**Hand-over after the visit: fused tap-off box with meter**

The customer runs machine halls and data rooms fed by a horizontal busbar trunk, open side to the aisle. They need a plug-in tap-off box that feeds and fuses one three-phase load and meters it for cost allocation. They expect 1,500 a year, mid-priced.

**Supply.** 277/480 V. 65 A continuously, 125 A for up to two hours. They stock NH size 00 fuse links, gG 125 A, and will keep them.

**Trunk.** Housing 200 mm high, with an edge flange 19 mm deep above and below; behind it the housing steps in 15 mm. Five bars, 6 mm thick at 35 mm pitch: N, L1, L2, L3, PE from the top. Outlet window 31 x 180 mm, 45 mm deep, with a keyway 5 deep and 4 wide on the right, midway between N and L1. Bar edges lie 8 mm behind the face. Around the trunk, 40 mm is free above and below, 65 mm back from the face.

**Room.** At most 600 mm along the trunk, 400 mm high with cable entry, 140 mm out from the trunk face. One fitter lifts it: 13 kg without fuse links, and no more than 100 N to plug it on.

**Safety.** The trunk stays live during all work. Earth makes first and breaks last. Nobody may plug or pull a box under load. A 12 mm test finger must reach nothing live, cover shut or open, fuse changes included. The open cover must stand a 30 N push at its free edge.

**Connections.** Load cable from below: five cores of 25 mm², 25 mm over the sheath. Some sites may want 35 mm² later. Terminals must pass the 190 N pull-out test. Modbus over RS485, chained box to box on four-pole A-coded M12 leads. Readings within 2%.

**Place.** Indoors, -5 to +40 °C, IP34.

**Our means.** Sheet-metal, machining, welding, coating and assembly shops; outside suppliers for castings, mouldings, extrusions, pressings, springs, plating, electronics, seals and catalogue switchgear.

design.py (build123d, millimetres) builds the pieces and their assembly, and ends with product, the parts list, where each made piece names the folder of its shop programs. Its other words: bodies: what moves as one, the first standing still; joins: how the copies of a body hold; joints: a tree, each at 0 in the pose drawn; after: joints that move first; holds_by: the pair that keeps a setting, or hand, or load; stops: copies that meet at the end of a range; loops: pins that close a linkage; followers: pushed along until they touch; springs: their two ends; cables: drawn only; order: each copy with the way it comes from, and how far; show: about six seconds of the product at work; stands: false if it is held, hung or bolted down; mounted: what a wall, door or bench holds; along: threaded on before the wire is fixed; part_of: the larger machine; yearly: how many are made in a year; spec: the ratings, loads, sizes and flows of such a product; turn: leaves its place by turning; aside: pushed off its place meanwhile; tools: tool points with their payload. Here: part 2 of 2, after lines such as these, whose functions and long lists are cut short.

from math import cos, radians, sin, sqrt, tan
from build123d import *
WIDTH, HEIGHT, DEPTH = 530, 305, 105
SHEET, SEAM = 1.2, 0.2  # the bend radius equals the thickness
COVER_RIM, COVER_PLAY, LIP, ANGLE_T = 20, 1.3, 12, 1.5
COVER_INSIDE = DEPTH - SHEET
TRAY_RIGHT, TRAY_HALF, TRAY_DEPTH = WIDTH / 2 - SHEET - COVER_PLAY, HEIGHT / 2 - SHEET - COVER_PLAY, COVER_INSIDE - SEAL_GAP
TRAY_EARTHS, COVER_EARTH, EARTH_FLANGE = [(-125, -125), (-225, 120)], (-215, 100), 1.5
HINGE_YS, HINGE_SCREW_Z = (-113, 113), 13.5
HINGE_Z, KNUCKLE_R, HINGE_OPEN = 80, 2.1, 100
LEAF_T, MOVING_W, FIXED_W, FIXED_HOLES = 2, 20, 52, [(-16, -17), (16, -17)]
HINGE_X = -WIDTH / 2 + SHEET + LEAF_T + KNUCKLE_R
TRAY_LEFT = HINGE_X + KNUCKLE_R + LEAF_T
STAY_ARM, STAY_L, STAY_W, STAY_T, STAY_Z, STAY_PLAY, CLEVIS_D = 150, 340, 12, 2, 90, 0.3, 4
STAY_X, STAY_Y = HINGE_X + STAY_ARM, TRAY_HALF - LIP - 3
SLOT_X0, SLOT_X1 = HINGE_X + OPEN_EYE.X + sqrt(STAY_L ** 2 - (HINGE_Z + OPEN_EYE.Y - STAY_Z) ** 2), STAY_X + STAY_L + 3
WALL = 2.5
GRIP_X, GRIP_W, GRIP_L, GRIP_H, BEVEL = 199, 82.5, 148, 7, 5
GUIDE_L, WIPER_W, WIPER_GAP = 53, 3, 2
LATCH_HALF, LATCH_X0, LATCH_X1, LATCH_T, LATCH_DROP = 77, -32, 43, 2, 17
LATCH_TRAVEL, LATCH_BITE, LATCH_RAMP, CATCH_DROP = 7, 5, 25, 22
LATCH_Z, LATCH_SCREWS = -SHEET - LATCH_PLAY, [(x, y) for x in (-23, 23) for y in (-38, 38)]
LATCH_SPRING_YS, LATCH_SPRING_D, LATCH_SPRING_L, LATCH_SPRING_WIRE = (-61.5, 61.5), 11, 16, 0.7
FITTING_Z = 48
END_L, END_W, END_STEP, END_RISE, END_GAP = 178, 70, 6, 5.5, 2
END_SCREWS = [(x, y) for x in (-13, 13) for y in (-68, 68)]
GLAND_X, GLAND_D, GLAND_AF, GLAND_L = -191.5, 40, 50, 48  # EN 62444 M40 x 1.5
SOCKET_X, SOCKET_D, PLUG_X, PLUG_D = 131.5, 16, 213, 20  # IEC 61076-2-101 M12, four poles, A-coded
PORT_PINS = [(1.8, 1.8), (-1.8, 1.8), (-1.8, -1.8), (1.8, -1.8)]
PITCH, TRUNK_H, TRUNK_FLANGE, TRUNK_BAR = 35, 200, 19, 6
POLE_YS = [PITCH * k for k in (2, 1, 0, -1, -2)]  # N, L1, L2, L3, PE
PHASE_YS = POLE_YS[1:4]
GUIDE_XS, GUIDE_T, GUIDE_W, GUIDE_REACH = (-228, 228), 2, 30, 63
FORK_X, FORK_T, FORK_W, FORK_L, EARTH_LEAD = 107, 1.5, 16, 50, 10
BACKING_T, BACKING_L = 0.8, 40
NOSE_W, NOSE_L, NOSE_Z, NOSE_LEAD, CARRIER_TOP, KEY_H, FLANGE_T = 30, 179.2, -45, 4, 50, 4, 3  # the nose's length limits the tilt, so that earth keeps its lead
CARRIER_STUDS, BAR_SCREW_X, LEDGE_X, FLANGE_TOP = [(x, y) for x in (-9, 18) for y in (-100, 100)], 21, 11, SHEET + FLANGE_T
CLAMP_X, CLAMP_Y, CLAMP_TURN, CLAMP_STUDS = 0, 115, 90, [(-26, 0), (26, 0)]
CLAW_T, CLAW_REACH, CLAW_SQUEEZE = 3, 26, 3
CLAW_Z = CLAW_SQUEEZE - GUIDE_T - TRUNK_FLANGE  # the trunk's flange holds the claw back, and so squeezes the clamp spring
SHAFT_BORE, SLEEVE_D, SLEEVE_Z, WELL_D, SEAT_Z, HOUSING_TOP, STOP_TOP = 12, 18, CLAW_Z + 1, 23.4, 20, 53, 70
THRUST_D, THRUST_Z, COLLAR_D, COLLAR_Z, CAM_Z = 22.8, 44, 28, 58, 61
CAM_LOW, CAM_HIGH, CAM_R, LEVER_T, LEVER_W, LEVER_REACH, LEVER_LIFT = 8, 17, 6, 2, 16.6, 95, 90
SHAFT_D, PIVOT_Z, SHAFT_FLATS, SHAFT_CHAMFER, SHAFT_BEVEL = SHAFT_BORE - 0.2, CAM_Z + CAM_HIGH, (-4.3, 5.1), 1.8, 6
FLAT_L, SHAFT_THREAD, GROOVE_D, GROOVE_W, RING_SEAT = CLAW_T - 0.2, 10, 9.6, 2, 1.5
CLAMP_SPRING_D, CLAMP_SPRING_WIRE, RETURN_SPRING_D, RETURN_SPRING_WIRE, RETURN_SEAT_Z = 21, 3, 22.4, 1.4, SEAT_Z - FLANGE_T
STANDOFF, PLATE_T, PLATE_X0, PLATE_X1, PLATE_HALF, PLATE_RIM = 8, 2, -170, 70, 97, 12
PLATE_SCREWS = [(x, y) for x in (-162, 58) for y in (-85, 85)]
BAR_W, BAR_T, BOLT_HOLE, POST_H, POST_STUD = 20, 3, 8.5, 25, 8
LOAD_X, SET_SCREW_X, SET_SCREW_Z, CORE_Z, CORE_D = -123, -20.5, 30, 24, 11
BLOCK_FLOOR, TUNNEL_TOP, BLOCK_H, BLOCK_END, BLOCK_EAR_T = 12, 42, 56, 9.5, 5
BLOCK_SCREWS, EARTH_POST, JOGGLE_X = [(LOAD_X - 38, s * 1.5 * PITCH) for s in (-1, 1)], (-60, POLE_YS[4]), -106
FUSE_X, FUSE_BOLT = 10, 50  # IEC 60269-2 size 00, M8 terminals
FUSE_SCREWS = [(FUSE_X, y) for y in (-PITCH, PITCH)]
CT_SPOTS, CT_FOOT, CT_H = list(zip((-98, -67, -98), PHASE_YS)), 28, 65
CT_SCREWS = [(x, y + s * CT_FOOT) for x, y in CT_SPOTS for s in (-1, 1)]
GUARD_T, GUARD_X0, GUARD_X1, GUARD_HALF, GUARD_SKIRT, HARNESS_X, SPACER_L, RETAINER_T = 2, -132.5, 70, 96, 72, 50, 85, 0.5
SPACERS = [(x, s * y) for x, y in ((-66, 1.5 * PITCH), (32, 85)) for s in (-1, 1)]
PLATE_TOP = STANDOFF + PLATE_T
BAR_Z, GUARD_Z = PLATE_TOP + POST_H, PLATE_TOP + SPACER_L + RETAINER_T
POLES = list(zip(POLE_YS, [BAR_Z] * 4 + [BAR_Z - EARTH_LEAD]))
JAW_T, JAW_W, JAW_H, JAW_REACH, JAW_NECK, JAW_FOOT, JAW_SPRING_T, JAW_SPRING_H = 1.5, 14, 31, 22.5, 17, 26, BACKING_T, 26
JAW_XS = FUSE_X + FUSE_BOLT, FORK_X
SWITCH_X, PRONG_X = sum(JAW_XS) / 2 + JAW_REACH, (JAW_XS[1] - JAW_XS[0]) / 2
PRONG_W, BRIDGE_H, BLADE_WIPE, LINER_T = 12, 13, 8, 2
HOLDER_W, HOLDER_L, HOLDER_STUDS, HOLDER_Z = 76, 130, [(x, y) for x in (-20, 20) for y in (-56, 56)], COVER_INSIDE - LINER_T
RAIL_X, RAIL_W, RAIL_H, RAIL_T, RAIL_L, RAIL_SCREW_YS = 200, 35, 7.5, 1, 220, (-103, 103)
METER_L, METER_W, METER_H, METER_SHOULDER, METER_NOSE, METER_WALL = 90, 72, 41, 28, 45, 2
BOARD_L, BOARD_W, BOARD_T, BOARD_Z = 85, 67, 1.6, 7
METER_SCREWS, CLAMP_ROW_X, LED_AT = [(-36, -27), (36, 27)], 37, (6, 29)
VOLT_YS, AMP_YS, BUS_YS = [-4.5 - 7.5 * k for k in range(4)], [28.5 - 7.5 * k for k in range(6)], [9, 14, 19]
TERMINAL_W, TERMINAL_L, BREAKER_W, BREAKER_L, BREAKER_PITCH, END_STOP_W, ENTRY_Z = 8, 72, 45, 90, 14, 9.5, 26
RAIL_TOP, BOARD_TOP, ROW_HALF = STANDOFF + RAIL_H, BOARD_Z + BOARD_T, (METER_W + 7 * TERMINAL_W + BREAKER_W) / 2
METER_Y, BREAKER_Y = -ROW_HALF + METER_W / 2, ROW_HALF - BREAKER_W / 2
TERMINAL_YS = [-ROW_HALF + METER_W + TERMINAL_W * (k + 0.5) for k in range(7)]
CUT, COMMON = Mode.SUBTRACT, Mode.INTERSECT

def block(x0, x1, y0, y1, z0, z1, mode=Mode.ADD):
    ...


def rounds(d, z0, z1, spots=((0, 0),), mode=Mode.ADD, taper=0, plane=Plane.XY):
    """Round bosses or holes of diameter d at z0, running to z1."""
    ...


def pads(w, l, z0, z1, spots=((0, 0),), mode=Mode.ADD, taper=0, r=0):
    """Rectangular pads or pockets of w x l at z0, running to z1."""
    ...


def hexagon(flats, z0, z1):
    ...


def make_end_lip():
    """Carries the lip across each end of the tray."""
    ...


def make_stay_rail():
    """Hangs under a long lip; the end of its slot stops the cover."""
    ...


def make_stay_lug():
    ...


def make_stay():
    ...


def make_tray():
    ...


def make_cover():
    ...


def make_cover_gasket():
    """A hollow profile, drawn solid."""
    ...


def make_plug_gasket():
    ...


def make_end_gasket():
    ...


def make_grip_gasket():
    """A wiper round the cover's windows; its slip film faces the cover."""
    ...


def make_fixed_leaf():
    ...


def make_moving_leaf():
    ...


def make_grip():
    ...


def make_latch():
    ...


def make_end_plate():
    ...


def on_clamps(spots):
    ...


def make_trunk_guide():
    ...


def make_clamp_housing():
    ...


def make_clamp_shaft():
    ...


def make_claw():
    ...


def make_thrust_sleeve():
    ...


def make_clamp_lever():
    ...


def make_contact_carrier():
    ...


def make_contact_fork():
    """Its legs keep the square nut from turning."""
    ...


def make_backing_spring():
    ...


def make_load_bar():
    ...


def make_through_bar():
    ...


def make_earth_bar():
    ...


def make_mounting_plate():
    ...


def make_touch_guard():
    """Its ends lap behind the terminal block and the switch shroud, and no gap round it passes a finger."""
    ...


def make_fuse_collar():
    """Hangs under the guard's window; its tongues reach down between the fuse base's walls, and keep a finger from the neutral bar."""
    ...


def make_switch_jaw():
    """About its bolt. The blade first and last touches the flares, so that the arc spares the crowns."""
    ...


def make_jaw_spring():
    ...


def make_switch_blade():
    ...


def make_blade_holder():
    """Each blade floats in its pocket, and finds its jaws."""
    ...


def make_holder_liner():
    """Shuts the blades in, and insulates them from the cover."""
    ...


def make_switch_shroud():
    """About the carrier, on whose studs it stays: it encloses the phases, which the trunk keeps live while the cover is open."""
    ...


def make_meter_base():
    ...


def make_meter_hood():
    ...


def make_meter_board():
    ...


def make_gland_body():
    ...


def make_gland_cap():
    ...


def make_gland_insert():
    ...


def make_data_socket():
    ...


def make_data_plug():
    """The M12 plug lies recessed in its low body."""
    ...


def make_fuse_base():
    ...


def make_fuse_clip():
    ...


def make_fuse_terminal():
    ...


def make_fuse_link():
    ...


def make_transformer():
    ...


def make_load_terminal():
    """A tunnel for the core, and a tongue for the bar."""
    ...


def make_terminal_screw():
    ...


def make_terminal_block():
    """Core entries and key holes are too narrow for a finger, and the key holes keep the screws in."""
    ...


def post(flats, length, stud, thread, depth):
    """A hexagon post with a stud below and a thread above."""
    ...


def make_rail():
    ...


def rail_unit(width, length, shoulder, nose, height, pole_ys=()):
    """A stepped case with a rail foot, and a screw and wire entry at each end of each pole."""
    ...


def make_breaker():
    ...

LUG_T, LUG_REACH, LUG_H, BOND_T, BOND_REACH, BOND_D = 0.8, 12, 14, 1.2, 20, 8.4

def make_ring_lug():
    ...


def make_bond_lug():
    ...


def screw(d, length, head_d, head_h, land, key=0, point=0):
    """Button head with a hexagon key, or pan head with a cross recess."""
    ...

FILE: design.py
def make_bolt():
    with BuildPart() as p:
        hexagon(13, 0, 5.3)
        rounds(8, 0, -16)
    return p.part


def nut(d, flats, h, collar=None):
    """With a flange or locking collar of (d, z0, z1), if given."""
    with BuildPart() as p:
        hexagon(flats, 0, h)
        if collar:
            rounds(*collar)
        rounds(d, 0, 2 * h, mode=CUT)
    return p.part


def make_square_nut():
    with BuildPart() as p:
        pads(13, 13, 0, 6.5)
        rounds(8, 0, 6.5, mode=CUT)
    return p.part

def stepped(bore, *steps):
    """Washers, studs, pins and coil springs: a bore and steps of (d, z0, z1)."""
    with BuildPart() as p:
        for step in steps:
            rounds(*step)
        if bore:
            rounds(bore, steps[0][1], steps[-1][2], mode=CUT)
    return p.part


def clevis_pin(grip):
    groove = -grip - 0.3
    return stepped(0, (6, 0, 1.5), (CLEVIS_D, groove, 0), (3.2, groove - 0.65, groove), (CLEVIS_D, groove - 2.7, groove - 0.65))


def o_ring(bore, cord):
    with BuildPart() as p:
        Torus((bore + cord) / 2, cord / 2)
    return p.part


def make_pin_clip():
    with BuildPart() as p:
        add(stepped(3.2, (7, 0, 0.6)))
        block(0, 4, -1.3, 1.3, 0, 0.6, CUT)
    return p.part


def make_latch_spring():
    return stepped(LATCH_SPRING_D - 2 * LATCH_SPRING_WIRE, (LATCH_SPRING_D, 0, LATCH_SPRING_L))


def make_clamp_spring():
    return stepped(CLAMP_SPRING_D - 2 * CLAMP_SPRING_WIRE, (CLAMP_SPRING_D, 0, THRUST_Z - SEAT_Z))


def make_return_spring():
    return stepped(RETURN_SPRING_D - 2 * RETURN_SPRING_WIRE, (RETURN_SPRING_D, 0, RETURN_SEAT_Z - CLAW_Z))


# ---- Places
TRAY_STUDS = [(FORK_X + x, y) for x, y in CARRIER_STUDS] + on_clamps(CLAMP_STUDS)
TRAY_STANDOFFS = PLATE_SCREWS + [(RAIL_X, y) for y in RAIL_SCREW_YS]
LEAF_SCREWS = [(hinge + y, HINGE_Z + z) for hinge in HINGE_YS for y, z in FIXED_HOLES]
END_HOLES = [(y, FITTING_Z + x) for x, y in END_SCREWS]
UPRIGHT = Pos(0, 0, TRAY_HALF + GLAND_L) * Rot(90, 0, 0)
FLIP, HALF_TURN, TO_RIGHT, TO_LEFT, DOWNWARD, UPWARD = (180, 0, 0), (0, 0, 180), (0, 90, 0), (0, -90, 0), (90, 0, 0), (-90, 0, 0)
SPRING_Z, WASHER_T = DEPTH + (LATCH_Z - SHEET) / 2, 1.6


def at(x, y, z, turn=(0, 0, 0)):
    return UPRIGHT * Location((x, y, z), turn)


if __name__ == "__main__":
    clamps = [at(CLAMP_X, CLAMP_Y, 0), at(CLAMP_X, -CLAMP_Y, 0, HALF_TURN)]
    claw_ends = [c * Location((0, 0, CLAW_Z - CLAW_T), FLIP) for c in clamps]
    lever_pins = [c * Location((0, LEVER_W / 2, PIVOT_Z), UPWARD) for c in clamps]
    forks, jaws = [at(FORK_X, y, z) for y, z in POLES], [at(x, y, BAR_Z) for x in JAW_XS for y in PHASE_YS]
    backings = [f * Pos(0, 0, (JAW_T + WASHER_T - BAR_T) * (y in PHASE_YS)) for f, y in zip(forks, POLE_YS)]
    terminals, earth_post = [at(LOAD_X, y, BAR_Z + BAR_T) for y in POLE_YS], at(*EARTH_POST, BAR_Z - EARTH_LEAD + BAR_T)
    lugs = [*[at(FUSE_X - FUSE_BOLT, y, BAR_Z + BAR_T, (0, 0, -90)) for y in PHASE_YS], terminals[0], earth_post * Location((0, 0, BOND_T), HALF_TURN)]
    on_lugs = [place * Pos(0, 0, LUG_T) for place in lugs]
    bolts = [*on_lugs[:4], *terminals[1:], *[j * Pos(0, 0, JAW_T) for j in jaws[:3]], *[b * Pos(0, 0, BAR_T + BACKING_T) for b in backings], on_lugs[4]]
    earths = [*[at(x, y, SHEET) for x, y in TRAY_EARTHS], at(*COVER_EARTH, COVER_INSIDE, FLIP)]
    holder = at(SWITCH_X, 0, HOLDER_Z, FLIP)
    stud_seats = [*[at(x, y, FLANGE_TOP + FLANGE_T) for x, y in TRAY_STUDS[:4]], *[at(x, y, FLANGE_TOP) for x, y in TRAY_STUDS[4:]], *[holder * Pos(x, y, WALL) for x, y in HOLDER_STUDS]]
    gland, meter, grip = at(GLAND_X, -TRAY_HALF, FITTING_Z, DOWNWARD), at(RAIL_X, METER_Y, RAIL_TOP, HALF_TURN), at(GRIP_X, 0, DEPTH)
    end = at(TRAY_RIGHT, 0, FITTING_Z, TO_RIGHT)
    sides, link_y, stay_grip = ((1, UPWARD), (-1, DOWNWARD)), STAY_Y - STAY_PLAY, STAY_T + STAY_PLAY + ANGLE_T
    hinge_pins = [at(HINGE_X, y + FIXED_W / 2, HINGE_Z, UPWARD) for y in HINGE_YS]
    stay_pins = [at(x, s * y, STAY_Z, turn) for x, y in ((STAY_X + STAY_L, STAY_Y + ANGLE_T), (STAY_X, link_y)) for s, turn in sides]
    stay, stay_rail, stay_lug, shaft_ring, housing_ring = make_stay(), make_stay_rail(), make_stay_lug(), o_ring(9.5, 1.5), o_ring(24, 2)
    end_lip, guide, fixed_leaf, moving_leaf, pin_clip = make_end_lip(), make_trunk_guide(), make_fixed_leaf(), make_moving_leaf(), make_pin_clip()
    housing, shaft, claw, thrust, lever = make_clamp_housing(), make_clamp_shaft(), make_claw(), make_thrust_sleeve(), make_clamp_lever()
    latch_spring, clamp_spring, return_spring = make_latch_spring(), make_clamp_spring(), make_return_spring()
    fork, backing, load_bar, load_terminal, terminal_screw = make_contact_fork(), make_backing_spring(), make_load_bar(), make_load_terminal(), make_terminal_screw()
    jaw, jaw_spring, blade = make_switch_jaw(), make_jaw_spring(), make_switch_blade()
    fuse_clip, fuse_terminal, fuse, transformer = make_fuse_clip(), make_fuse_terminal(), make_fuse_link(), make_transformer()
    lug, bond_lug, bolt, square_nut = make_ring_lug(), make_bond_lug(), make_bolt(), make_square_nut()
    spacer, retainer = post(8, SPACER_L, 5, 5, 12), stepped(5, (10, 0, RETAINER_T))
    terminal, end_stop = rail_unit(TERMINAL_W, TERMINAL_L, 38, 30, 44, (0,)), rail_unit(END_STOP_W, 50, 20, 30, 30)
    hinge_pin, stay_pin, lever_pin = clevis_pin(FIXED_W), clevis_pin(stay_grip), clevis_pin(LEVER_W)
    stud5, standoff, clinch = stepped(0, (5, 0, 16)), stepped(5, (7.1, 0, STANDOFF)), stepped(5, (6.4, -0.9, 0), (8.7, 0, 2))

    weld_stud, earth_stud = stepped(0, (8, 0, 0.8), (5, 0.8, 16)), stepped(0, (16, 0, EARTH_FLANGE), (8, EARTH_FLANGE, 15))
    nut5, nut6, nut8 = nut(5, 8, 4.7, (7.5, 4.7, 6.2)), nut(6, 10, 6, (14.2, 0, 1.1)), nut(8, 13, 8, (17.9, 0, 1.2))
    washer5, jaw_washer = stepped(5.3, (10, 0, 1)), stepped(8.4, (16, 0, WASHER_T))
    washer6, washer8 = stepped(6.4, (14, 0, 1.5)), stepped(8.4, (18, 0, 2))  # conical, drawn pressed flat
    dome5, dome6, pan4 = screw(5, 6, 9.5, 2.75, 0.4, key=3), screw(6, 10, 10.5, 3.3, 0.5, key=4), screw(4, 8, 8, 3.1, 1.3)
    pan5, pan5_long = screw(5, 8, 9.5, 3.7, 1.6), screw(5, 12, 9.5, 3.7, 1.6)
    tap29, tap35, tap42 = screw(2.9, 9.5, 5.5, 2.4, 1.3, point=2.3), screw(3.5, 8, 6.6, 2.9, 1.6, point=2.8), screw(4.2, 13, 8, 3.5, 2, point=3.4)
    assembly = Compound(children=[
        at(0, 0, 0) * make_tray(),  # Tray-1
        *[at(x, 0, TRAY_DEPTH, turn) * end_lip for x, turn in ((TRAY_LEFT + SHEET, (0, 0, 0)), (TRAY_RIGHT - SHEET, HALF_TURN))],  # End lip
        *[at((SLOT_X0 + SLOT_X1) / 2, s * STAY_Y, TRAY_DEPTH - SHEET, (0, 0, s * 90)) * stay_rail for s, _ in sides],  # Stay rail
        *[at(x, 0, 0) * guide for x in GUIDE_XS],  # Trunk guide
        *[at(x, y, 0) * stud5 for x, y in TRAY_STUDS],  # Tray stud
        *[place * earth_stud for place in earths],  # Earth stud
        *[at(x, y, 0) * standoff for x, y in TRAY_STANDOFFS],  # Standoff
        at(FORK_X + KEY_H / 2, 0, 0, FLIP) * make_plug_gasket(),  # Plug gasket-1
        end * make_end_gasket(),  # End gasket-1
        end * Pos(0, 0, END_GAP) * make_end_plate(),  # End plate-1
        *[at(TRAY_RIGHT - SHEET, y, z, TO_LEFT) * tap35 for y, z in END_HOLES],  # End screw
        gland * make_gland_body(),  # Gland body-1
        gland * make_gland_insert(),  # Gland insert-1
        gland * Rot(0, 0, 30) * make_gland_cap(),  # Gland cap-1
        at(GLAND_X, SHEET - TRAY_HALF, FITTING_Z, UPWARD) * nut(GLAND_D, GLAND_AF, 7),  # Gland nut-1
        at(SOCKET_X, -TRAY_HALF, FITTING_Z, DOWNWARD) * make_data_socket(),  # Data socket-1
        at(SOCKET_X, SHEET - TRAY_HALF, FITTING_Z, UPWARD) * nut(SOCKET_D, 19, 3),  # Socket nut-1
        at(PLUG_X, -TRAY_HALF, FITTING_Z, DOWNWARD) * make_data_plug(),  # Data plug-1
        at(PLUG_X, SHEET - TRAY_HALF, FITTING_Z, UPWARD) * nut(PLUG_D, 24, 3),  # Plug nut-1
        at(FORK_X, 0, 0) * make_contact_carrier(),  # Contact carrier-1
        *[c * housing for c in clamps],  # Clamp housing
        *[c * Pos(0, 0, SHEET + RING_SEAT / 2) * housing_ring for c in clamps],  # Housing ring
        *[place * washer5 for place in stud_seats],  # Stud washer
        *[place * Pos(0, 0, 1) * nut5 for place in stud_seats],  # Stud nut
        *[c * shaft for c in clamps],  # Clamp shaft
        *[c * Pos(0, 0, GROOVE_W / 2) * shaft_ring for c in clamps],  # Shaft ring
        *[c * Pos(0, 0, CLAW_Z) * return_spring for c in clamps],  # Return spring
        *[c * Pos(0, 0, CLAW_Z) * claw for c in clamps],  # Claw
        *[e * washer6 for e in claw_ends],  # Shaft washer
        *[e * Pos(0, 0, 1.5) * dome6 for e in claw_ends],  # Shaft screw
        *[c * Pos(0, 0, SEAT_Z) * clamp_spring for c in clamps],  # Clamp spring
        *[c * thrust for c in clamps],  # Thrust sleeve
        *[c * Pos(0, 0, PIVOT_Z) * lever for c in clamps],  # Clamp lever
        *[place * lever_pin for place in lever_pins],  # Lever pin
        *[place * Pos(0, 0, -LEVER_W - 0.92) * pin_clip for place in lever_pins],  # Lever clip

        at(0, 0, STANDOFF) * make_mounting_plate(),  # Mounting plate-1
        *[at(x, y, STANDOFF, FLIP) * clinch for x, y in SPACERS[2:]],  # Plate nut
        *[at(x, y, PLATE_TOP) * pan5 for x, y in PLATE_SCREWS],  # Plate screw
        at(FUSE_X, 0, PLATE_TOP) * make_fuse_base(),  # Fuse base-1
        *[at(FUSE_X, y, PLATE_TOP, (0, 0, a)) * fuse_clip for a in (0, 180) for y in PHASE_YS],  # Fuse clip
        *[at(FUSE_X, y, PLATE_TOP, (0, 0, a)) * fuse_terminal for a in (0, 180) for y in PHASE_YS],  # Fuse terminal
        *[at(x, y, PLATE_TOP + 6) * pan5_long for x, y in FUSE_SCREWS],  # Base screw
        *[at(FUSE_X, y, PLATE_TOP) * fuse for y in PHASE_YS],  # Fuse link
        *[at(x, y, PLATE_TOP) * transformer for x, y in CT_SPOTS],  # Current transformer
        *[at(x, y, PLATE_TOP + 3) * pan4 for x, y in CT_SCREWS],  # Transformer screw
        at(LOAD_X, 0, PLATE_TOP) * make_terminal_block(),  # Terminal block-1
        *[at(LOAD_X, y, PLATE_TOP) * load_terminal for y in POLE_YS],  # Load terminal
        *[at(LOAD_X + SET_SCREW_X, y, PLATE_TOP) * terminal_screw for y in POLE_YS],  # Terminal screw
        *[at(x, y, PLATE_TOP + BLOCK_EAR_T) * pan5_long for x, y in BLOCK_SCREWS],  # Block screw
        at(*EARTH_POST, PLATE_TOP) * post(17, POST_H - EARTH_LEAD, 6, 8, 12),  # Earth post-1
        at(*EARTH_POST, STANDOFF, FLIP) * nut6,  # Post nut-1
        *[at(LOAD_X, y, BAR_Z) * load_bar for y in PHASE_YS],  # Load bar
        at(LOAD_X, POLE_YS[0], BAR_Z) * make_through_bar(),  # Through bar-1
        at(LOAD_X, POLE_YS[4], BAR_Z) * make_earth_bar(),  # Earth bar-1
        *[b * washer8 for b in bolts],  # Bar washer
        *[b * Pos(0, 0, 2) * bolt for b in bolts],  # Bar bolt
        *[f * fork for f in forks],  # Contact fork
        *[f * Location((0, 0, -FORK_T), FLIP) * square_nut for f in forks],  # Fork nut
        *[b * backing for b in backings],  # Backing spring
        *[f * Pos(BAR_SCREW_X, 0, BAR_T) * tap42 for f in forks[::4]],  # Bar screw
        *[j * jaw for j in jaws],  # Switch jaw
        *[j * Pos(JAW_REACH, 0, 0) * jaw_spring for j in jaws],  # Jaw spring
        *[j * Pos(0, 0, JAW_T) * jaw_washer for j in jaws[3:]],  # Jaw washer
        at(FORK_X, 0, 0) * make_switch_shroud(),  # Switch shroud-1
        *[place * lug for place in lugs],  # Ring lug
        *[place * bond_lug for place in [*[e * Pos(0, 0, EARTH_FLANGE) for e in earths], earth_post * Rot(0, 0, -90)]],  # Bond lug
        *[e * Pos(0, 0, EARTH_FLANGE + BOND_T) * nut8 for e in earths],  # Lug nut
        *[at(x, y, PLATE_TOP) * spacer for x, y in SPACERS],  # Guard spacer
        at(0, 0, GUARD_Z) * make_touch_guard(),  # Touch guard-1
        at(FUSE_X, 0, GUARD_Z) * make_fuse_collar(),  # Fuse collar-1
        *[at(x, y, GUARD_Z + GUARD_T) * pan5_long for x, y in SPACERS],  # Guard screw
        *[at(x, y, GUARD_Z, FLIP) * retainer for x, y in SPACERS],  # Guard retainer
        at(RAIL_X, 0, RAIL_TOP) * make_rail(),  # DIN rail-1
        *[at(RAIL_X, y, STANDOFF + RAIL_T) * pan5 for y in RAIL_SCREW_YS],  # Rail screw
        meter * make_meter_base(),  # Meter base-1
        meter * Pos(0, 0, BOARD_Z) * make_meter_board(),  # Meter board-1
        meter * make_meter_hood(),  # Meter hood-1
        *[meter * Location((x, y, BOARD_Z - METER_WALL), FLIP) * tap29 for x, y in METER_SCREWS],  # Meter screw
        *[at(RAIL_X, y, RAIL_TOP) * terminal for y in TERMINAL_YS[:6]],  # Shorting terminal
        at(RAIL_X, TERMINAL_YS[6], RAIL_TOP) * terminal,  # Neutral terminal-1
        at(RAIL_X, BREAKER_Y, RAIL_TOP) * make_breaker(),  # Breaker-1
        *[at(RAIL_X, s * (ROW_HALF + END_STOP_W / 2), RAIL_TOP) * end_stop for s in (-1, 1)],  # End stop
        *[at(HINGE_X, y, HINGE_Z) * fixed_leaf for y in HINGE_YS],  # Fixed leaf
        *[at(TRAY_LEFT + SHEET, y, z, TO_RIGHT) * clinch for y, z in LEAF_SCREWS],  # Tray nut
        *[at(TRAY_LEFT - LEAF_T, y, z, TO_LEFT) * dome5 for y, z in LEAF_SCREWS],  # Leaf screw
        *[place * hinge_pin for place in hinge_pins],  # Hinge pin
        *[place * Pos(0, 0, -FIXED_W - 0.92) * pin_clip for place in hinge_pins],  # Hinge clip
        *[at(STAY_X + STAY_L / 2, s * (link_y - STAY_T), STAY_Z, turn) * stay for s, turn in sides],  # Stay
        *[place * stay_pin for place in stay_pins],  # Stay pin
        *[place * Pos(0, 0, -stay_grip - 0.92) * pin_clip for place in stay_pins],  # Stay clip
        at(0, 0, DEPTH, FLIP) * make_cover(),  # Cover-1
        *[at(STAY_X, s * (link_y - STAY_T - STAY_PLAY), COVER_INSIDE, (0, 0, -s * 90)) * stay_lug for s, _ in sides],  # Stay lug
        *[holder * Pos(x, y, -LINER_T) * weld_stud for x, y in HOLDER_STUDS],  # Cover stud
        holder * Pos(0, 0, -LINER_T) * make_holder_liner(),  # Holder liner-1
        holder * make_blade_holder(),  # Blade holder-1
        *[at(SWITCH_X, y, HOLDER_Z, FLIP) * blade for y in PHASE_YS],  # Switch blade
        at((TRAY_LEFT + TRAY_RIGHT) / 2, 0, COVER_INSIDE, FLIP) * make_cover_gasket(),  # Cover gasket-1
        *[at(HINGE_X, y, HINGE_Z, (0, 180, 0)) * moving_leaf for y in HINGE_YS],  # Moving leaf
        *[at(HINGE_X - KNUCKLE_R, y, HINGE_Z + HINGE_SCREW_Z, TO_RIGHT) * clinch for y in HINGE_YS],  # Leaf nut
        *[at(-WIDTH / 2, y, HINGE_Z + HINGE_SCREW_Z, TO_LEFT) * dome5 for y in HINGE_YS],  # Cover screw
        grip * make_grip(),  # Grip-1
        grip * Location((0, 0, WIPER_GAP), FLIP) * make_grip_gasket(),  # Grip gasket-1
        grip * make_latch(),  # Latch-1
        *[grip * Location((x, y, LATCH_Z - LATCH_T), FLIP) * tap29 for x, y in LATCH_SCREWS],  # Latch screw
        *[at(GRIP_X - LATCH_SPRING_L / 2, y, SPRING_Z, TO_RIGHT) * latch_spring for y in LATCH_SPRING_YS],  # Latch spring
    ])


# ---- The product
def spot(x, y, z):
    return [round(v, 3) for v in at(x, y, z).position]


def each(name, last, first=1):
    return [f"{name}-{k}" for k in range(first, last + 1)]


def made(name, material, finish, **more):
    return {name: {"folder": name.lower().replace(" ", "_"), "material": material, "finish": finish, **more}}


def unit(name, bought, finish, material, grams, *threads, **more):
    threads = [{"male": male, "d": d, "pitch": pitch, "from": [x, 0, z0], "to": [x, 0, z1]} for male, d, pitch, z0, z1, x in threads]
    return {name: {"bought": bought, "finish": finish, "material": material, "grams": grams, **({"threads": threads} if threads else {}), **more}}


def put(way, travel, *lots):
    """One step for each copy or list of copies."""
    return [{"put": [lot] if isinstance(lot, str) else lot, "from": way, "travel": travel} for lot in lots]


def wire(d, colour, *points, last="tray"):
    """A wire through points of the box; it leaves and ends along its first and last stretch."""
    ps = [Vector(spot(*p)) for p in points]
    ways = [(b - a).normalized() for a, b in zip(ps, ps[1:])]
    ways = [ways[0], *[(a + b).normalized() for a, b in zip(ways, ways[1:])], ways[-1]]
    return {"d": d, "finish": f"{colour} plastic", "through": [[last if k >= len(ps) - 2 else "tray", list(p), list(w)] for k, (p, w) in enumerate(zip(ps, ways))]}

def harness():
    # Ferrules and ties are left out
    entry, clamp_z = RAIL_TOP + ENTRY_Z, RAIL_TOP + BOARD_TOP + 4.5
    left, right = RAIL_X - BREAKER_L / 2, RAIL_X + BREAKER_L / 2
    lug_z, ct_top, lane = BAR_Z + BAR_T + LUG_H, PLATE_TOP + CT_H, 2 * PITCH + 2
    breaker_ys = [BREAKER_Y + k * BREAKER_PITCH for k in (1, 0, -1)]
    out = lambda s, z: [(HARNESS_X - 16, s * lane, z), (HARNESS_X, s * (GUARD_HALF - 9), z), (HARNESS_X, s * (GUARD_HALF + 2), z), (HARNESS_X + 12, s * (GUARD_HALF + 8), z)]  # through a notch of the guard
    wires = []
    for k, ((x, y), s) in enumerate((ct, s) for ct in CT_SPOTS for s in (-1, 1)):  # transformer, shorting terminal, meter
        z, over, ty, my = 79 - 3.4 * k, x + 20 - 1.7 * s, TERMINAL_YS[k], METER_Y - AMP_YS[k]
        colour, reach = "brown" if s < 0 else "grey", TERMINAL_L / 2 - 4
        wires.append(wire(3, colour, (x, y + 9 * s, ct_top), (x + 3, y + 9 * s, ct_top + 6), (over, y + 9 * s - 12, 88 - 1.2 * k), (over + 4, 8 - lane, 86 - 2 * k), (-25, -lane, z), *out(-1, z - 26),
                          (left - 22, -GUARD_HALF - 6, z), (left - 8, -86, z), (left - 8, ty - 16, z - 2), (left - 5, ty - 2, entry + 8), (left + 3, ty, entry), (RAIL_X - reach, ty, entry)))
        wires.append(wire(3, colour, (RAIL_X + reach, ty, entry), (right - 2, ty, entry), (right + 6, ty - 10, entry + 14 - 3.2 * k), (right + 8, my + 6, clamp_z + 5), (right + 2, my, clamp_z), (RAIL_X + CLAMP_ROW_X, my, clamp_z)))
    taps = [(FUSE_X - FUSE_BOLT, y - LUG_REACH) for y in PHASE_YS] + [(LOAD_X + LUG_REACH, POLE_YS[0])]
    for k, ((x, y), ty, length, colour) in enumerate(zip(taps, breaker_ys + TERMINAL_YS[6:], [BREAKER_L] * 3 + [TERMINAL_L], ("brown", "black", "grey", "blue"))):  # voltage taps behind the fuses, 2.5 mm2, double insulated
        z, low, reach, my = 62 + 4.2 * k, 32 - 3 * k, length / 2 - 4, METER_Y - VOLT_YS[k]
        over = [(x + 2, y + 8, z + 16), (x + 3, y + 22, z + 17), (x + 6, lane - 14, z + 16)] if k < 3 else [(x + 12, lane, z)]
        wires.append(wire(4, colour, (x, y, lug_z), (x, y, lug_z + 14), *over, (-15, lane, z), *out(1, z - 21),
                          (left + 5, GUARD_HALF + 4, z), (right - 5, GUARD_HALF + 2, z), (right + 8, ty + 10, z - 6), (right + 3, ty, entry), (RAIL_X + reach, ty, entry)))
        wires.append(wire(2.6, colour, (RAIL_X - reach, ty, entry), (left - 3, ty, entry), (left - 9, ty - 14, low), (left - 9, my + 14, low), (left - 3, my, clamp_z), (RAIL_X - CLAMP_ROW_X, my, clamp_z)))
    for k, (y, (u, v), colour) in enumerate(zip(BUS_YS, PORT_PINS, ("black", "white", "yellow"))):  # RS485 to the socket, and on to the plug
        y, tail, z = METER_Y - y, 14 - TRAY_HALF, FITTING_Z + v
        wires.append(wire(1.5, colour, (RAIL_X - CLAMP_ROW_X, y, clamp_z), (left - 2, y, clamp_z), (left - 6 - 2 * k, y - 10, clamp_z), (left - 6 - 2 * k, -100, clamp_z + 2), (SOCKET_X + u, tail + 10, z), (SOCKET_X + u, tail, z)))
        wires.append(wire(1.5, colour, (SOCKET_X + u, tail, z), (SOCKET_X + u, tail + 6, z), (SOCKET_X + 25, tail + 16 + 2 * k, z + 8), (PLUG_X - 20, tail + 16 + 2 * k, z + 8), (PLUG_X + u, tail + 6, z), (PLUG_X + u, tail, z)))
    (x0, y0), (x1, y1), (x2, y2) = [(x + BOND_REACH, y) for x, y in (*TRAY_EARTHS, COVER_EARTH)]
    (px, py), (cx, cy), post_top, barrel = EARTH_POST, CT_SPOTS[2], BAR_Z - EARTH_LEAD + BAR_T, EARTH_FLANGE + BOND_D / 2
    low, high, z = SHEET + barrel, COVER_INSIDE - barrel, post_top + BOND_D / 2
    wires.append(wire(3, "green", (cx, cy - 9, ct_top), (cx + 2, cy - 11, ct_top + 6), (px - 20, py + 4, ct_top - 2), (px - LUG_REACH, py, 60), (px - LUG_REACH, py, post_top + BOND_T + LUG_H)))  # earths the transformers' common side
    wires.append(wire(7, "green", (px, py - BOND_REACH, z), (px, -GUARD_HALF - 6, z), (px - 12, y0 + 4, 22), (x0 + 12, y0, low), (x0, y0, low)))  # bond, 16 mm2
    wires.append(wire(7, "green", (x1, y1, low), (x1 + 25, y1, low), (x1 + 80, y1 - 6, 28), (x2 + 72, y2 + 8, 72), (x2 + 25, y2, high), (x2, y2, high), last="cover"))  # cover strap, slack when the cover is open
    return wires


FRONT, REAR, LEFT, RIGHT, TOP, BOTTOM = [0, -1, 0], [0, 1, 0], [-1, 0, 0], [1, 0, 0], [0, 0, 1], [0, 0, -1]
PAINT, ZINC, BLACK, GREY = "#e6e7e5 paint", "zinc steel", "black plastic", "#a7a8a3 plastic"
GLAND, FUSE_BASE = "cable gland M40x1.5, IP68", "NH00 fuse base with spring clips, 3 poles, 160 A 690 V"
TERMINAL_BLOCK = "power terminal block IP2X with captive screws, 5 poles, 50 mm2 to M8, 160 A 690 V"
CLAMPS = [(k, name, xy, s) for k, name, xy, s in zip((1, 2), ("upper", "lower"), on_clamps([(0, 0)]), (1, -1))]
POLE_BARS = ["Through bar-1", *each("Switch jaw", 6, 4), "Earth bar-1"]
GRIP_PARTS = ["Grip-1", "Grip gasket-1", "Latch-1", *each("Latch screw", 4)]
COVER_PARTS = ["Cover-1", "Cover gasket-1", "Earth stud-3", "Bond lug-3", "Lug nut-3", *[c for name in ("Stay lug", "Moving leaf", "Leaf nut", "Cover screw", "Latch spring") for c in each(name, 2)],
               "Holder liner-1", "Blade holder-1", *each("Switch blade", 3), *each("Cover stud", 4), *each("Stud washer", 12, 9), *each("Stud nut", 12, 9)]
CURRENT = {"Contact fork": 4, "Switch jaw": 6, "Switch blade": 3, "Load bar": 3, "Through bar": 1}
LIVE = {**CURRENT, "Backing spring": 4, "Fork nut": 4, "Jaw spring": 6, "Jaw washer": 3, "Ring lug": 4, "Bar screw": 1, "Fuse terminal": 6, "Fuse clip": 6, "Fuse link": 3,
        "Load terminal": 4, "Terminal screw": 4, "Bar bolt": 7, "Bar washer": 7}
STAYS = [(1, "upper stay", 1), (2, "lower stay", -1)]
OPEN = {"latch": LATCH_TRAVEL, "cover": HINGE_OPEN}
COVER_AWAY = {c: [0, -3 * DEPTH, 0] for c in COVER_PARTS + GRIP_PARTS}

product = {
    "name": "Busway tap-off box with power meter, 125 A",
    "yearly": 1500,
    "part_of": "busbar trunk",
    "stands": False,
    "mounted": each("Trunk guide", 2),
    "pieces": {
        **made("Tray", "steel DC01", PAINT), **made("End lip", "steel DC01", PAINT), **made("Cover", "steel DC01", PAINT), **made("Trunk guide", "steel DC01", PAINT),
        **made("Fixed leaf", "steel DC01", ZINC), **made("Moving leaf", "steel DC01", ZINC), **made("Latch", "steel DC01", ZINC),
        **made("Stay rail", "steel DC01", PAINT), **made("Stay lug", "steel DC01", PAINT), **made("Stay", "steel DC01", ZINC),
        **made("Grip", "PC-ABS V0", "#d9d8d4 plastic"), **made("End plate", "PC-ABS V0", GREY),
        **made("Plug gasket", "foam", "black foam"), **made("End gasket", "foam", "black foam"), **made("Grip gasket", "foam", "black foam"),

        **made("Clamp housing", "PA6-GF30 V0", BLACK), **made("Claw", "mild steel S235", ZINC), **made("Clamp lever", "steel DC01", ZINC),
        **made("Clamp shaft", "free-cutting steel 11SMnPb30", ZINC), **made("Thrust sleeve", "free-cutting steel 11SMnPb30", ZINC),
        **made("Latch spring", "stainless steel 304", "stainless steel"), **made("Clamp spring", "stainless steel 304", "stainless steel"), **made("Return spring", "stainless steel 304", "stainless steel"),
        **made("Contact carrier", "PA6-GF30 V0", BLACK), **made("Contact fork", "copper", "silver"),
        **made("Backing spring", "stainless spring steel 301", "stainless steel", flexible=True),
        **made("Earth bar", "copper", "tin"), **made("Load bar", "copper", "tin"), **made("Through bar", "copper", "tin"),
        **made("Mounting plate", "galvanised steel DX51D", ZINC), **made("Touch guard", "PC V0", "clear"), **made("Fuse collar", "PC V0", "clear"),
        **made("Meter base", "PC-ABS V0", GREY), **made("Meter hood", "PC-ABS V0", GREY), **made("Meter board", "FR4", "green plastic"),
        **made("Switch jaw", "copper", "silver"), **made("Switch blade", "copper", "silver"), **made("Jaw spring", "stainless spring steel 301", "stainless steel", flexible=True),
        **made("Switch shroud", "PA6-GF30 V0", BLACK), **made("Blade holder", "PA6-GF30 V0", BLACK), **made("Holder liner", "PC V0", "clear"),
        **unit("Cover gasket", "self-adhesive hollow profile 5 x 4.5, closed-cell EPDM ASTM D1056 2A1, closing force 25 N/m", "black foam", "foam", 12),  # takes up 5% of water at most; its ends are bonded at the bottom
        **unit("Gland body", GLAND, "#63666a plastic", "PA6", 35, (True, GLAND_D, 1.5, -12, 0, 0), (True, 42, 2, 17.5, 30, 0)),
        **unit("Gland cap", GLAND, "#808389 plastic", "PA6", 25, (False, 42, 2, 17.5, 30, 0)), **unit("Gland insert", GLAND, "black rubber", "rubber EPDM", 8),
        **unit("Gland nut", "locknut M40x1.5", "#63666a plastic", "PA6", 8, (False, GLAND_D, 1.5, 0, 7, 0)),
        **unit("Data socket", "M12 panel socket, 4 poles, A-coded, IP67", "nickel", "brass", 15, (True, SOCKET_D, 1.5, -10, 0, 0), (False, 12, 1, 2, 10.5, 0)),
        **unit("Data plug", "M12 panel plug, recessed, 4 poles, A-coded, IP67", "dark grey steel", "brass", 25, (True, PLUG_D, 1.5, -10, 0, 0), (True, 12, 1, -2, 7.5, 0)),
        **unit("Socket nut", "locknut M16x1.5", "nickel", "brass", 3, (False, SOCKET_D, 1.5, 0, 3, 0)), **unit("Plug nut", "locknut M20x1.5", "nickel", "brass", 5, (False, PLUG_D, 1.5, 0, 3, 0)),
        **unit("Fuse base", FUSE_BASE, "dark grey plastic", "PBT-GF30 V0", 200), **unit("Fuse clip", FUSE_BASE, "silver", "phosphor bronze", 6, flexible=True),
        **unit("Fuse terminal", FUSE_BASE, "silver", "copper", 25, (False, 8, 1.25, 16, POST_H, FUSE_BOLT)),
        **unit("Fuse link", "NH00 fuse link gG 125 A 500 V", "white ceramic", "ceramic", 170, prop=True),
        **unit("Current transformer", "current transformer 150/5 A, class 1", "dark grey plastic", "PC V0", 170),
        **unit("Terminal block", TERMINAL_BLOCK, GREY, "PA6 V0", 120), **unit("Terminal screw", TERMINAL_BLOCK, "tin", "steel", 5, (True, 10, 1.5, SET_SCREW_Z, TUNNEL_TOP, 0)),
        **unit("Load terminal", TERMINAL_BLOCK, "tin", "aluminium 6061-T6", 28, (False, 10, 1.5, SET_SCREW_Z, TUNNEL_TOP, SET_SCREW_X), (False, 8, 1.25, BLOCK_FLOOR, POST_H, 0)),
        **unit("Earth post", "hexagon spacer 15 mm, M8 / M6", "nickel", "brass", 27, (True, 6, 1, -POST_STUD, 0, 0), (False, 8, 1.25, POST_H - EARTH_LEAD - 12, POST_H - EARTH_LEAD, 0)),
        **unit("Guard spacer", "hexagon spacer M5 x 85, polyamide", BLACK, "PA6-GF30 V0", 7, (True, 5, 0.8, -POST_STUD, 0, 0), (False, 5, 0.8, SPACER_L - 12, SPACER_L, 0)),
        **unit("Guard retainer", "push-on retaining washer M5, polyamide", "white plastic", "PA6 V0", 0.04),  # keeps the screw in the guard
        **unit("DIN rail", "top-hat rail EN 60715 35 x 7.5", ZINC, "steel", 75), **unit("End stop", "rail end clamp", GREY, "PA6 V0", 9),
        **unit("Breaker", "motor-protection breaker, 3 poles, 6.3 A 690 V", "light grey plastic", "PA6 V0", 270),
        **unit("Shorting terminal", "transformer shorting terminal 6 mm2 500 V", "#b9b09a plastic", "PA6 V0", 22), **unit("Neutral terminal", "feed-through terminal 6 mm2 500 V", "blue plastic", "PA6 V0", 18),
        **unit("Ring lug", "ring terminal M8, 2.5 mm2, bent 90 degrees", "tin", "copper", 2), **unit("Bond lug", "ring terminal DIN 46234 M8, 16 mm2", "tin", "copper", 4),
        **unit("Lug nut", "serrated flange nut DIN 6923 M8", ZINC, "steel", 7, (False, 8, 1.25, 0, 8, 0)), **unit("Post nut", "serrated flange nut DIN 6923 M6", ZINC, "steel", 3, (False, 6, 1, 0, 6, 0)),
        **unit("Fork nut", "square nut DIN 557 M8", ZINC, "steel", 6, (False, 8, 1.25, 0, 6.5, 0)),
        **unit("Bar washer", "conical spring washer DIN 6796 M8", ZINC, "steel", 3), **unit("Shaft washer", "conical spring washer DIN 6796 M6", ZINC, "steel", 1.4),
        **unit("Hinge pin", "clevis pin 4 x 55 with groove", ZINC, "steel", 6), **unit("Stay pin", "clevis pin 4 x 7 with groove", ZINC, "steel", 1), **unit("Lever pin", "clevis pin 4 x 20 with groove", ZINC, "steel", 2),
        "Shaft ring": {"bought": "ORING 9.5x1.5"}, "Housing ring": {"bought": "ORING 24x2"},
        **unit("Cover stud", "weld stud M5x16 with wide flange", "copper", "steel", 3, (True, 5, 0.8, 0.8, 16, 0)),
        **unit("Earth stud", "earthing weld stud M8x15 with contact flange", "nickel", "steel", 7, (True, 8, 1.25, EARTH_FLANGE, 15, 0)),
        **{name: {"bought": size, "finish": ZINC} for size, names in {
            "STUD M5x16": ["Tray stud"], "STANDOFF M5x8": ["Standoff"], "CLINCH M5": ["Tray nut", "Leaf nut", "Plate nut"],
            "ISO7040 M5": ["Stud nut"], "ISO7089 M5": ["Stud washer"], "ISO7089 M8": ["Jaw washer"],
            "ISO4017 M8x16": ["Bar bolt"], "ISO7380 M5x6": ["Leaf screw", "Cover screw"], "ISO7380 M6x10": ["Shaft screw"], "ISO7045 M4x8": ["Transformer screw"],
            "ISO7045 M5x8": ["Plate screw", "Rail screw"], "ISO7045 M5x12": ["Base screw", "Block screw", "Guard screw"], "DIN6799 3.2": ["Hinge clip", "Stay clip", "Lever clip"],
            "TAPPING 2.9x9.5": ["Meter screw", "Latch screw"], "TAPPING 3.5x8": ["End screw"], "TAPPING 4.2x13": ["Bar screw"]}.items() for name in names}},
    "bodies": {
        "tray": ["Tray-1"],
        "cover": COVER_PARTS,
        "grip": GRIP_PARTS,
        **{name: [f"Stay-{k}", *[f"Stay {part}-{n}" for part in ("pin", "clip") for n in (k, k + 2)]] for k, name, _ in STAYS},
        **{f"{name} clamp": [f"{part}-{k}" for part in ("Clamp shaft", "Shaft ring", "Claw", "Shaft washer", "Shaft screw", "Lever pin", "Lever clip")] for k, name, _, _ in CLAMPS},
        **{f"{name} {body}": [f"{part}-{k}"] for k, name, _, _ in CLAMPS for body, part in (("lever", "Clamp lever"), ("sleeve", "Thrust sleeve"))}},
    "joins": [
        *[[c, "Tray-1", "weld"] for c in each("End lip", 2) + each("Stay rail", 2) + each("Trunk guide", 2)],  # spot welds; the lips' seams and the rails by TIG
        *[[c, "Cover-1", "weld"] for c in ["Earth stud-3", *each("Cover stud", 4), *each("Stay lug", 2)]], *[[c, "Tray-1", "weld"] for c in each("Earth stud", 2)],  # stud welds, and spot welds
        *[[c, "Tray-1", "press"] for c in each("Tray stud", 8) + each("Standoff", 6) + each("Tray nut", 4)], *[[f"Leaf nut-{k}", f"Moving leaf-{k}", "press"] for k in (1, 2)],
        *[[f"Jaw spring-{k}", f"Switch jaw-{k}", "clamp"] for k in range(1, 7)], *[[c, "Mounting plate-1", "press"] for c in each("Plate nut", 2)],
        ["Cover gasket-1", "Cover-1", "glue"], ["Plug gasket-1", "Tray-1", "glue"], ["End gasket-1", "Tray-1", "glue"], ["Grip gasket-1", "Grip-1", "glue"], ["Fuse collar-1", "Touch guard-1", "glue"],
        *[[f"Fuse link-{k}", f"Fuse clip-{n}", "clamp"] for k in (1, 2, 3) for n in (k, k + 3)],
        *[[c, "DIN rail-1", "snap"] for c in ["Meter base-1", "Breaker-1", "Neutral terminal-1", *each("Shorting terminal", 6)]], *[[c, "DIN rail-1", "clamp"] for c in each("End stop", 2)]],
    "joints": [
        {"name": "cover", "type": "hinge", "on": "tray", "moves": "cover", "at": spot(HINGE_X, 0, HINGE_Z), "axis": BOTTOM, "range": [0, HINGE_OPEN], "after": {"latch": LATCH_TRAVEL}, "holds_by": ["Latch-1", "End lip-2"]},
        {"name": "latch", "type": "slide", "on": "cover", "moves": "grip", "at": spot(GRIP_X, 0, DEPTH), "axis": LEFT, "range": [0, LATCH_TRAVEL]},
        *[{"name": name, "type": "hinge", "on": "cover", "moves": name, "at": spot(STAY_X, s * STAY_Y, STAY_Z), "axis": BOTTOM} for _, name, s in STAYS],
        # Raised, a lever lets its claw out and turns it clear of the trunk; it then stands in the cover's way, so the switch cannot close
        *[{"name": f"{name} lever", "type": "hinge", "on": f"{name} clamp", "moves": f"{name} lever", "at": spot(*xy, PIVOT_Z), "axis": [0, 0, -s], "range": [0, LEVER_LIFT], "after": OPEN,
           "holds_by": [f"Clamp lever-{k}", f"Thrust sleeve-{k}"]} for k, name, xy, s in CLAMPS],
        *[{"name": f"{name} clamp", "type": "turn-slide", "on": "tray", "moves": f"{name} clamp", "at": spot(*xy, 0), "axis": FRONT, "range": {"turn": [0, CLAMP_TURN], "slide": [CAM_LOW - CAM_HIGH, 0.3]},
           "after": {**OPEN, f"{name} lever": LEVER_LIFT}} for k, name, xy, _ in CLAMPS],
        *[{"name": f"{name} sleeve", "type": "slide", "on": "tray", "moves": f"{name} sleeve", "at": spot(*xy, THRUST_Z), "axis": FRONT, "range": [HOUSING_TOP - COLLAR_Z, 0]} for _, name, xy, _ in CLAMPS]],
    "loops": [{"type": "slot", "between": ["tray", name], "at": spot(STAY_X + STAY_L, s * STAY_Y, STAY_Z), "axis": BOTTOM, "along": RIGHT} for _, name, s in STAYS],
    "followers": [{"joint": f"{name} clamp.slide", "between": [f"Clamp lever-{k}", f"Thrust sleeve-{k}"], "toward": -1} for k, name, _, _ in CLAMPS],
    "stops": [
        *[{"joint": "latch", "at": end, "between": ["Grip-1", "Cover-1"]} for end in (0, LATCH_TRAVEL)],
        *[{"joint": "cover", "at": HINGE_OPEN, "between": [f"Stay pin-{k}", f"Stay rail-{k}"]} for k, _, _ in STAYS],
        *[{"joint": f"{name} lever", "at": end, "between": [f"Clamp lever-{k}", f"Clamp shaft-{k}"]} for k, name, _, _ in CLAMPS for end in (0, LEVER_LIFT)],
        *[{"joint": f"{name} clamp.turn", "at": end, "between": [f"Clamp lever-{k}", f"Clamp housing-{k}"]} for k, name, _, _ in CLAMPS for end in (0, CLAMP_TURN)],
        *[{"joint": f"{name} sleeve", "at": HOUSING_TOP - COLLAR_Z, "between": [f"Thrust sleeve-{k}", f"Clamp housing-{k}"]} for k, name, _, _ in CLAMPS]],
    "springs": [
        *[{"copy": f"Latch spring-{k}", "from": ["cover", spot(GRIP_X - LATCH_SPRING_L / 2, y, SPRING_Z)], "to": ["grip", spot(GRIP_X + LATCH_SPRING_L / 2, y, SPRING_Z)]} for k, y in enumerate(LATCH_SPRING_YS, 1)],
        *[{"copy": f"Clamp spring-{k}", "from": ["tray", spot(*xy, SEAT_Z)], "to": [f"{name} sleeve", spot(*xy, THRUST_Z)]} for k, name, xy, _ in CLAMPS],
        *[{"copy": f"Return spring-{k}", "from": ["tray", spot(*xy, RETURN_SEAT_Z)], "to": [f"{name} clamp", spot(*xy, CLAW_Z)]} for k, name, xy, _ in CLAMPS]],
    "cables": harness(),
    "order": [
        {"group": "tray", "steps": [
            {"put": ["Tray-1"]},
            *put(FRONT, 110, each("Earth stud", 2), each("End lip", 2)),
            *[{"put": [f"Stay rail-{k}"], "path": [[0, 0, -s * 15], [0, -30, 0]]} for k, _, s in STAYS],
            *put(REAR, 20, each("Trunk guide", 2), each("Tray stud", 8) + each("Standoff", 6), "Plug gasket-1"),
            *put(RIGHT, 15, each("Tray nut", 4), "End gasket-1", "End plate-1"),
            {"put": each("End screw", 4), "path": [[-25, 0, 0], [0, -100, 0]]},
            *put(LEFT, 15, each("Fixed leaf", 2), each("Leaf screw", 4)),
            *put(BOTTOM, 30, ["Gland body-1", "Data socket-1", "Data plug-1"], "Gland insert-1", "Gland cap-1"),
            *put(TOP, 20, ["Gland nut-1", "Socket nut-1", "Plug nut-1"]),
            *[{"group": f"shaft {k}", "steps": [
                {"put": [f"Clamp shaft-{k}"]},
                *put(FRONT, 30, f"Clamp lever-{k}"), *put([0, 0, s], 25, f"Lever pin-{k}"), *put([-s, 0, 0], 15, f"Lever clip-{k}"),
                *put(REAR, 90, f"Thrust sleeve-{k}", f"Clamp spring-{k}", f"Shaft ring-{k}")]} for k, _, _, s in CLAMPS],
            *put(FRONT, 150, each("Housing ring", 2), ["Contact carrier-1", *each("Clamp housing", 2)], each("Stud washer", 8, 5), each("Stud nut", 8, 5), "@shaft 1", "@shaft 2"),
            *put(REAR, 80, each("Return spring", 2), each("Claw", 2), each("Shaft washer", 2), each("Shaft screw", 2)),
            {"group": "power plate", "steps": [
                {"put": ["Mounting plate-1"]},
                *put(FRONT, 70, ["Fuse base-1", *each("Fuse terminal", 6), *each("Fuse clip", 6)], each("Base screw", 2), each("Current transformer", 3), each("Transformer screw", 6), "Earth post-1"),
                *put(REAR, 20, each("Plate nut", 2), "Post nut-1"),
                *put(LEFT, 150, each("Load bar", 3), ["Terminal block-1", *each("Load terminal", 5), *each("Terminal screw", 5)]),
                *put(FRONT, 70, each("Block screw", 2), each("Ring lug", 3), each("Switch jaw", 3), *[each(name, 3) + each(name, 7, 5) + each(name, 11, 9) for name in ("Bar washer", "Bar bolt")]),
                *put(RIGHT, 20, each("Jaw spring", 3))]},
            *put(FRONT, 110, "@power plate", each("Plate screw", 4)),
            *[step for k, bar_copy in enumerate(POLE_BARS, 1) for phase in [1 < k < 5] for step in (
                {"group": f"pole {k}", "steps": [
                    {"put": [f"Contact fork-{k}"]},
                    *put(FRONT, 20, bar_copy, *[f"Jaw washer-{k - 1}"] * phase),
                    *put(LEFT if phase else RIGHT, 45, f"Backing spring-{k}", f"Fork nut-{k}"),
                    *put(FRONT, 45, f"Bar washer-{k + 11}", f"Bar bolt-{k + 11}"),
                    *put(RIGHT, 20, *[f"Jaw spring-{k + 2}"] * phase)]},
                *put(FRONT, 140, f"@pole {k}"))],

            *put(FRONT, 100, each("Bar screw", 2), [*each("Bond lug", 2), "Bond lug-4"], each("Lug nut", 2), each("Ring lug", 5, 4), *[[f"{name}-{k}" for k in (4, 8, 17)] for name in ("Bar washer", "Bar bolt")]),
            *put(FRONT, 100, "Switch shroud-1", each("Stud washer", 4), each("Stud nut", 4)),
            {"group": "meter", "steps": [{"put": ["Meter base-1"]}, *put(FRONT, 40, "Meter board-1", "Meter hood-1"), *put(REAR, 20, each("Meter screw", 2))]},
            {"group": "rail", "steps": [
                {"put": ["DIN rail-1"]},
                *put(BOTTOM, RAIL_L, "End stop-2", "Breaker-1", "Neutral terminal-1", *each("Shorting terminal", 6)[::-1], "@meter", "End stop-1")]},
            {"group": "guard", "steps": [{"put": ["Touch guard-1"]}, *put(REAR, 60, "Fuse collar-1"), *put(FRONT, 20, each("Guard screw", 4)), *put(REAR, 20, each("Guard retainer", 4))]},
            *put(FRONT, 110, "@rail", each("Rail screw", 2), each("Fuse link", 3), each("Guard spacer", 4), "@guard", each("Stay", 2)),
            *[{"put": [f"Stay pin-{k}"], "path": [[0, 0, s * 8], [0, 16, 0], [0, 0, -s * 25], [0, -40, 0]]} for k, _, s in STAYS],
            {"put": each("Stay clip", 2), "from": FRONT, "travel": 30}]},
        {"put": ["Cover-1"]},
        *put(REAR, 30, each("Stay lug", 2), ["Earth stud-3", *each("Cover stud", 4)], "Bond lug-3", "Lug nut-3", "Cover gasket-1"),
        {"group": "blades", "steps": [{"put": ["Blade holder-1"]}, *put(FRONT, 50, each("Switch blade", 3))]},
        *put(REAR, 30, "Holder liner-1", "@blades", each("Stud washer", 12, 9), each("Stud nut", 12, 9)),
        {"group": "grip", "steps": [{"put": ["Grip-1"]}, *put(REAR, 20, "Grip gasket-1")]},
        *put(FRONT, 30, "@grip"),
        *put(REAR, 30, "Latch-1", each("Latch screw", 4), each("Latch spring", 2), each("Moving leaf", 2)),
        *put(RIGHT, 10, each("Leaf nut", 2)),
        *put(LEFT, 10, each("Cover screw", 2)),
        {"put": ["@tray"], "from": REAR, "travel": 60, "aside": {c: [-LATCH_TRAVEL, 0, 0] for c in GRIP_PARTS}},
        *put(TOP, 60, each("Hinge pin", 2)),
        *put(LEFT, 10, each("Hinge clip", 2)),
        *[{"put": [f"Stay pin-{k + 2}"], "path": [[0, 0, s * 8], [0, 16, 0], [0, 0, -s * 25], [0, -40, 0]], "aside": COVER_AWAY} for k, _, s in STAYS],
        {"put": each("Stay clip", 4, 3), "from": FRONT, "travel": 30, "aside": COVER_AWAY}],
    "show": [
        {"move": {"latch": LATCH_TRAVEL}, "seconds": 0.6},
        {"move": {"cover": HINGE_OPEN}, "seconds": 1.3},
        {"move": {"upper lever": LEVER_LIFT, "lower lever": LEVER_LIFT}, "seconds": 0.6},
        {"move": {"upper clamp.turn": CLAMP_TURN, "lower clamp.turn": CLAMP_TURN}, "seconds": 0.6},
        {"move": {"upper clamp.turn": 0, "lower clamp.turn": 0}, "seconds": 0.6},
        {"move": {"upper lever": 0, "lower lever": 0}, "seconds": 0.6},
        {"move": {"cover": 0}, "seconds": 1.3},
        {"move": {"latch": 0}, "seconds": 0.4},
        {"light": True, "seconds": 0.5}],
    "spec": {
        "size": [540, None, 350], "grams": 10700, "volts": 480, "watts": 97, "ip": 34,
        "loads": [{"in": "Cover-1", "bar": 0}, {"on": "Terminal block-1", "newtons": 190, "way": LEFT}],  # splash-proof but not airtight; a 35 mm2 core's pull-out test
        "mates": [["Data socket-1", "M12x1"], ["Data plug-1", "M12x1"]],
        "swap": {"pull": FRONT, "grip": "Tray-1", "release": "upper lever", "tools": True, "undo": each("Terminal screw", 5)},  # both clamps are released, with the cover open
        "amps": {c: 125 for name, last in CURRENT.items() for c in each(name, last)},
        # With the cover shut; once it is open, the blades and all from the fuses to the load terminals are dead
        "live": {c: 480 for c in each("Bar bolt", 15, 9) + each("Bar washer", 15, 9) + [c for name, last in LIVE.items() for c in each(name, last)]}},
}
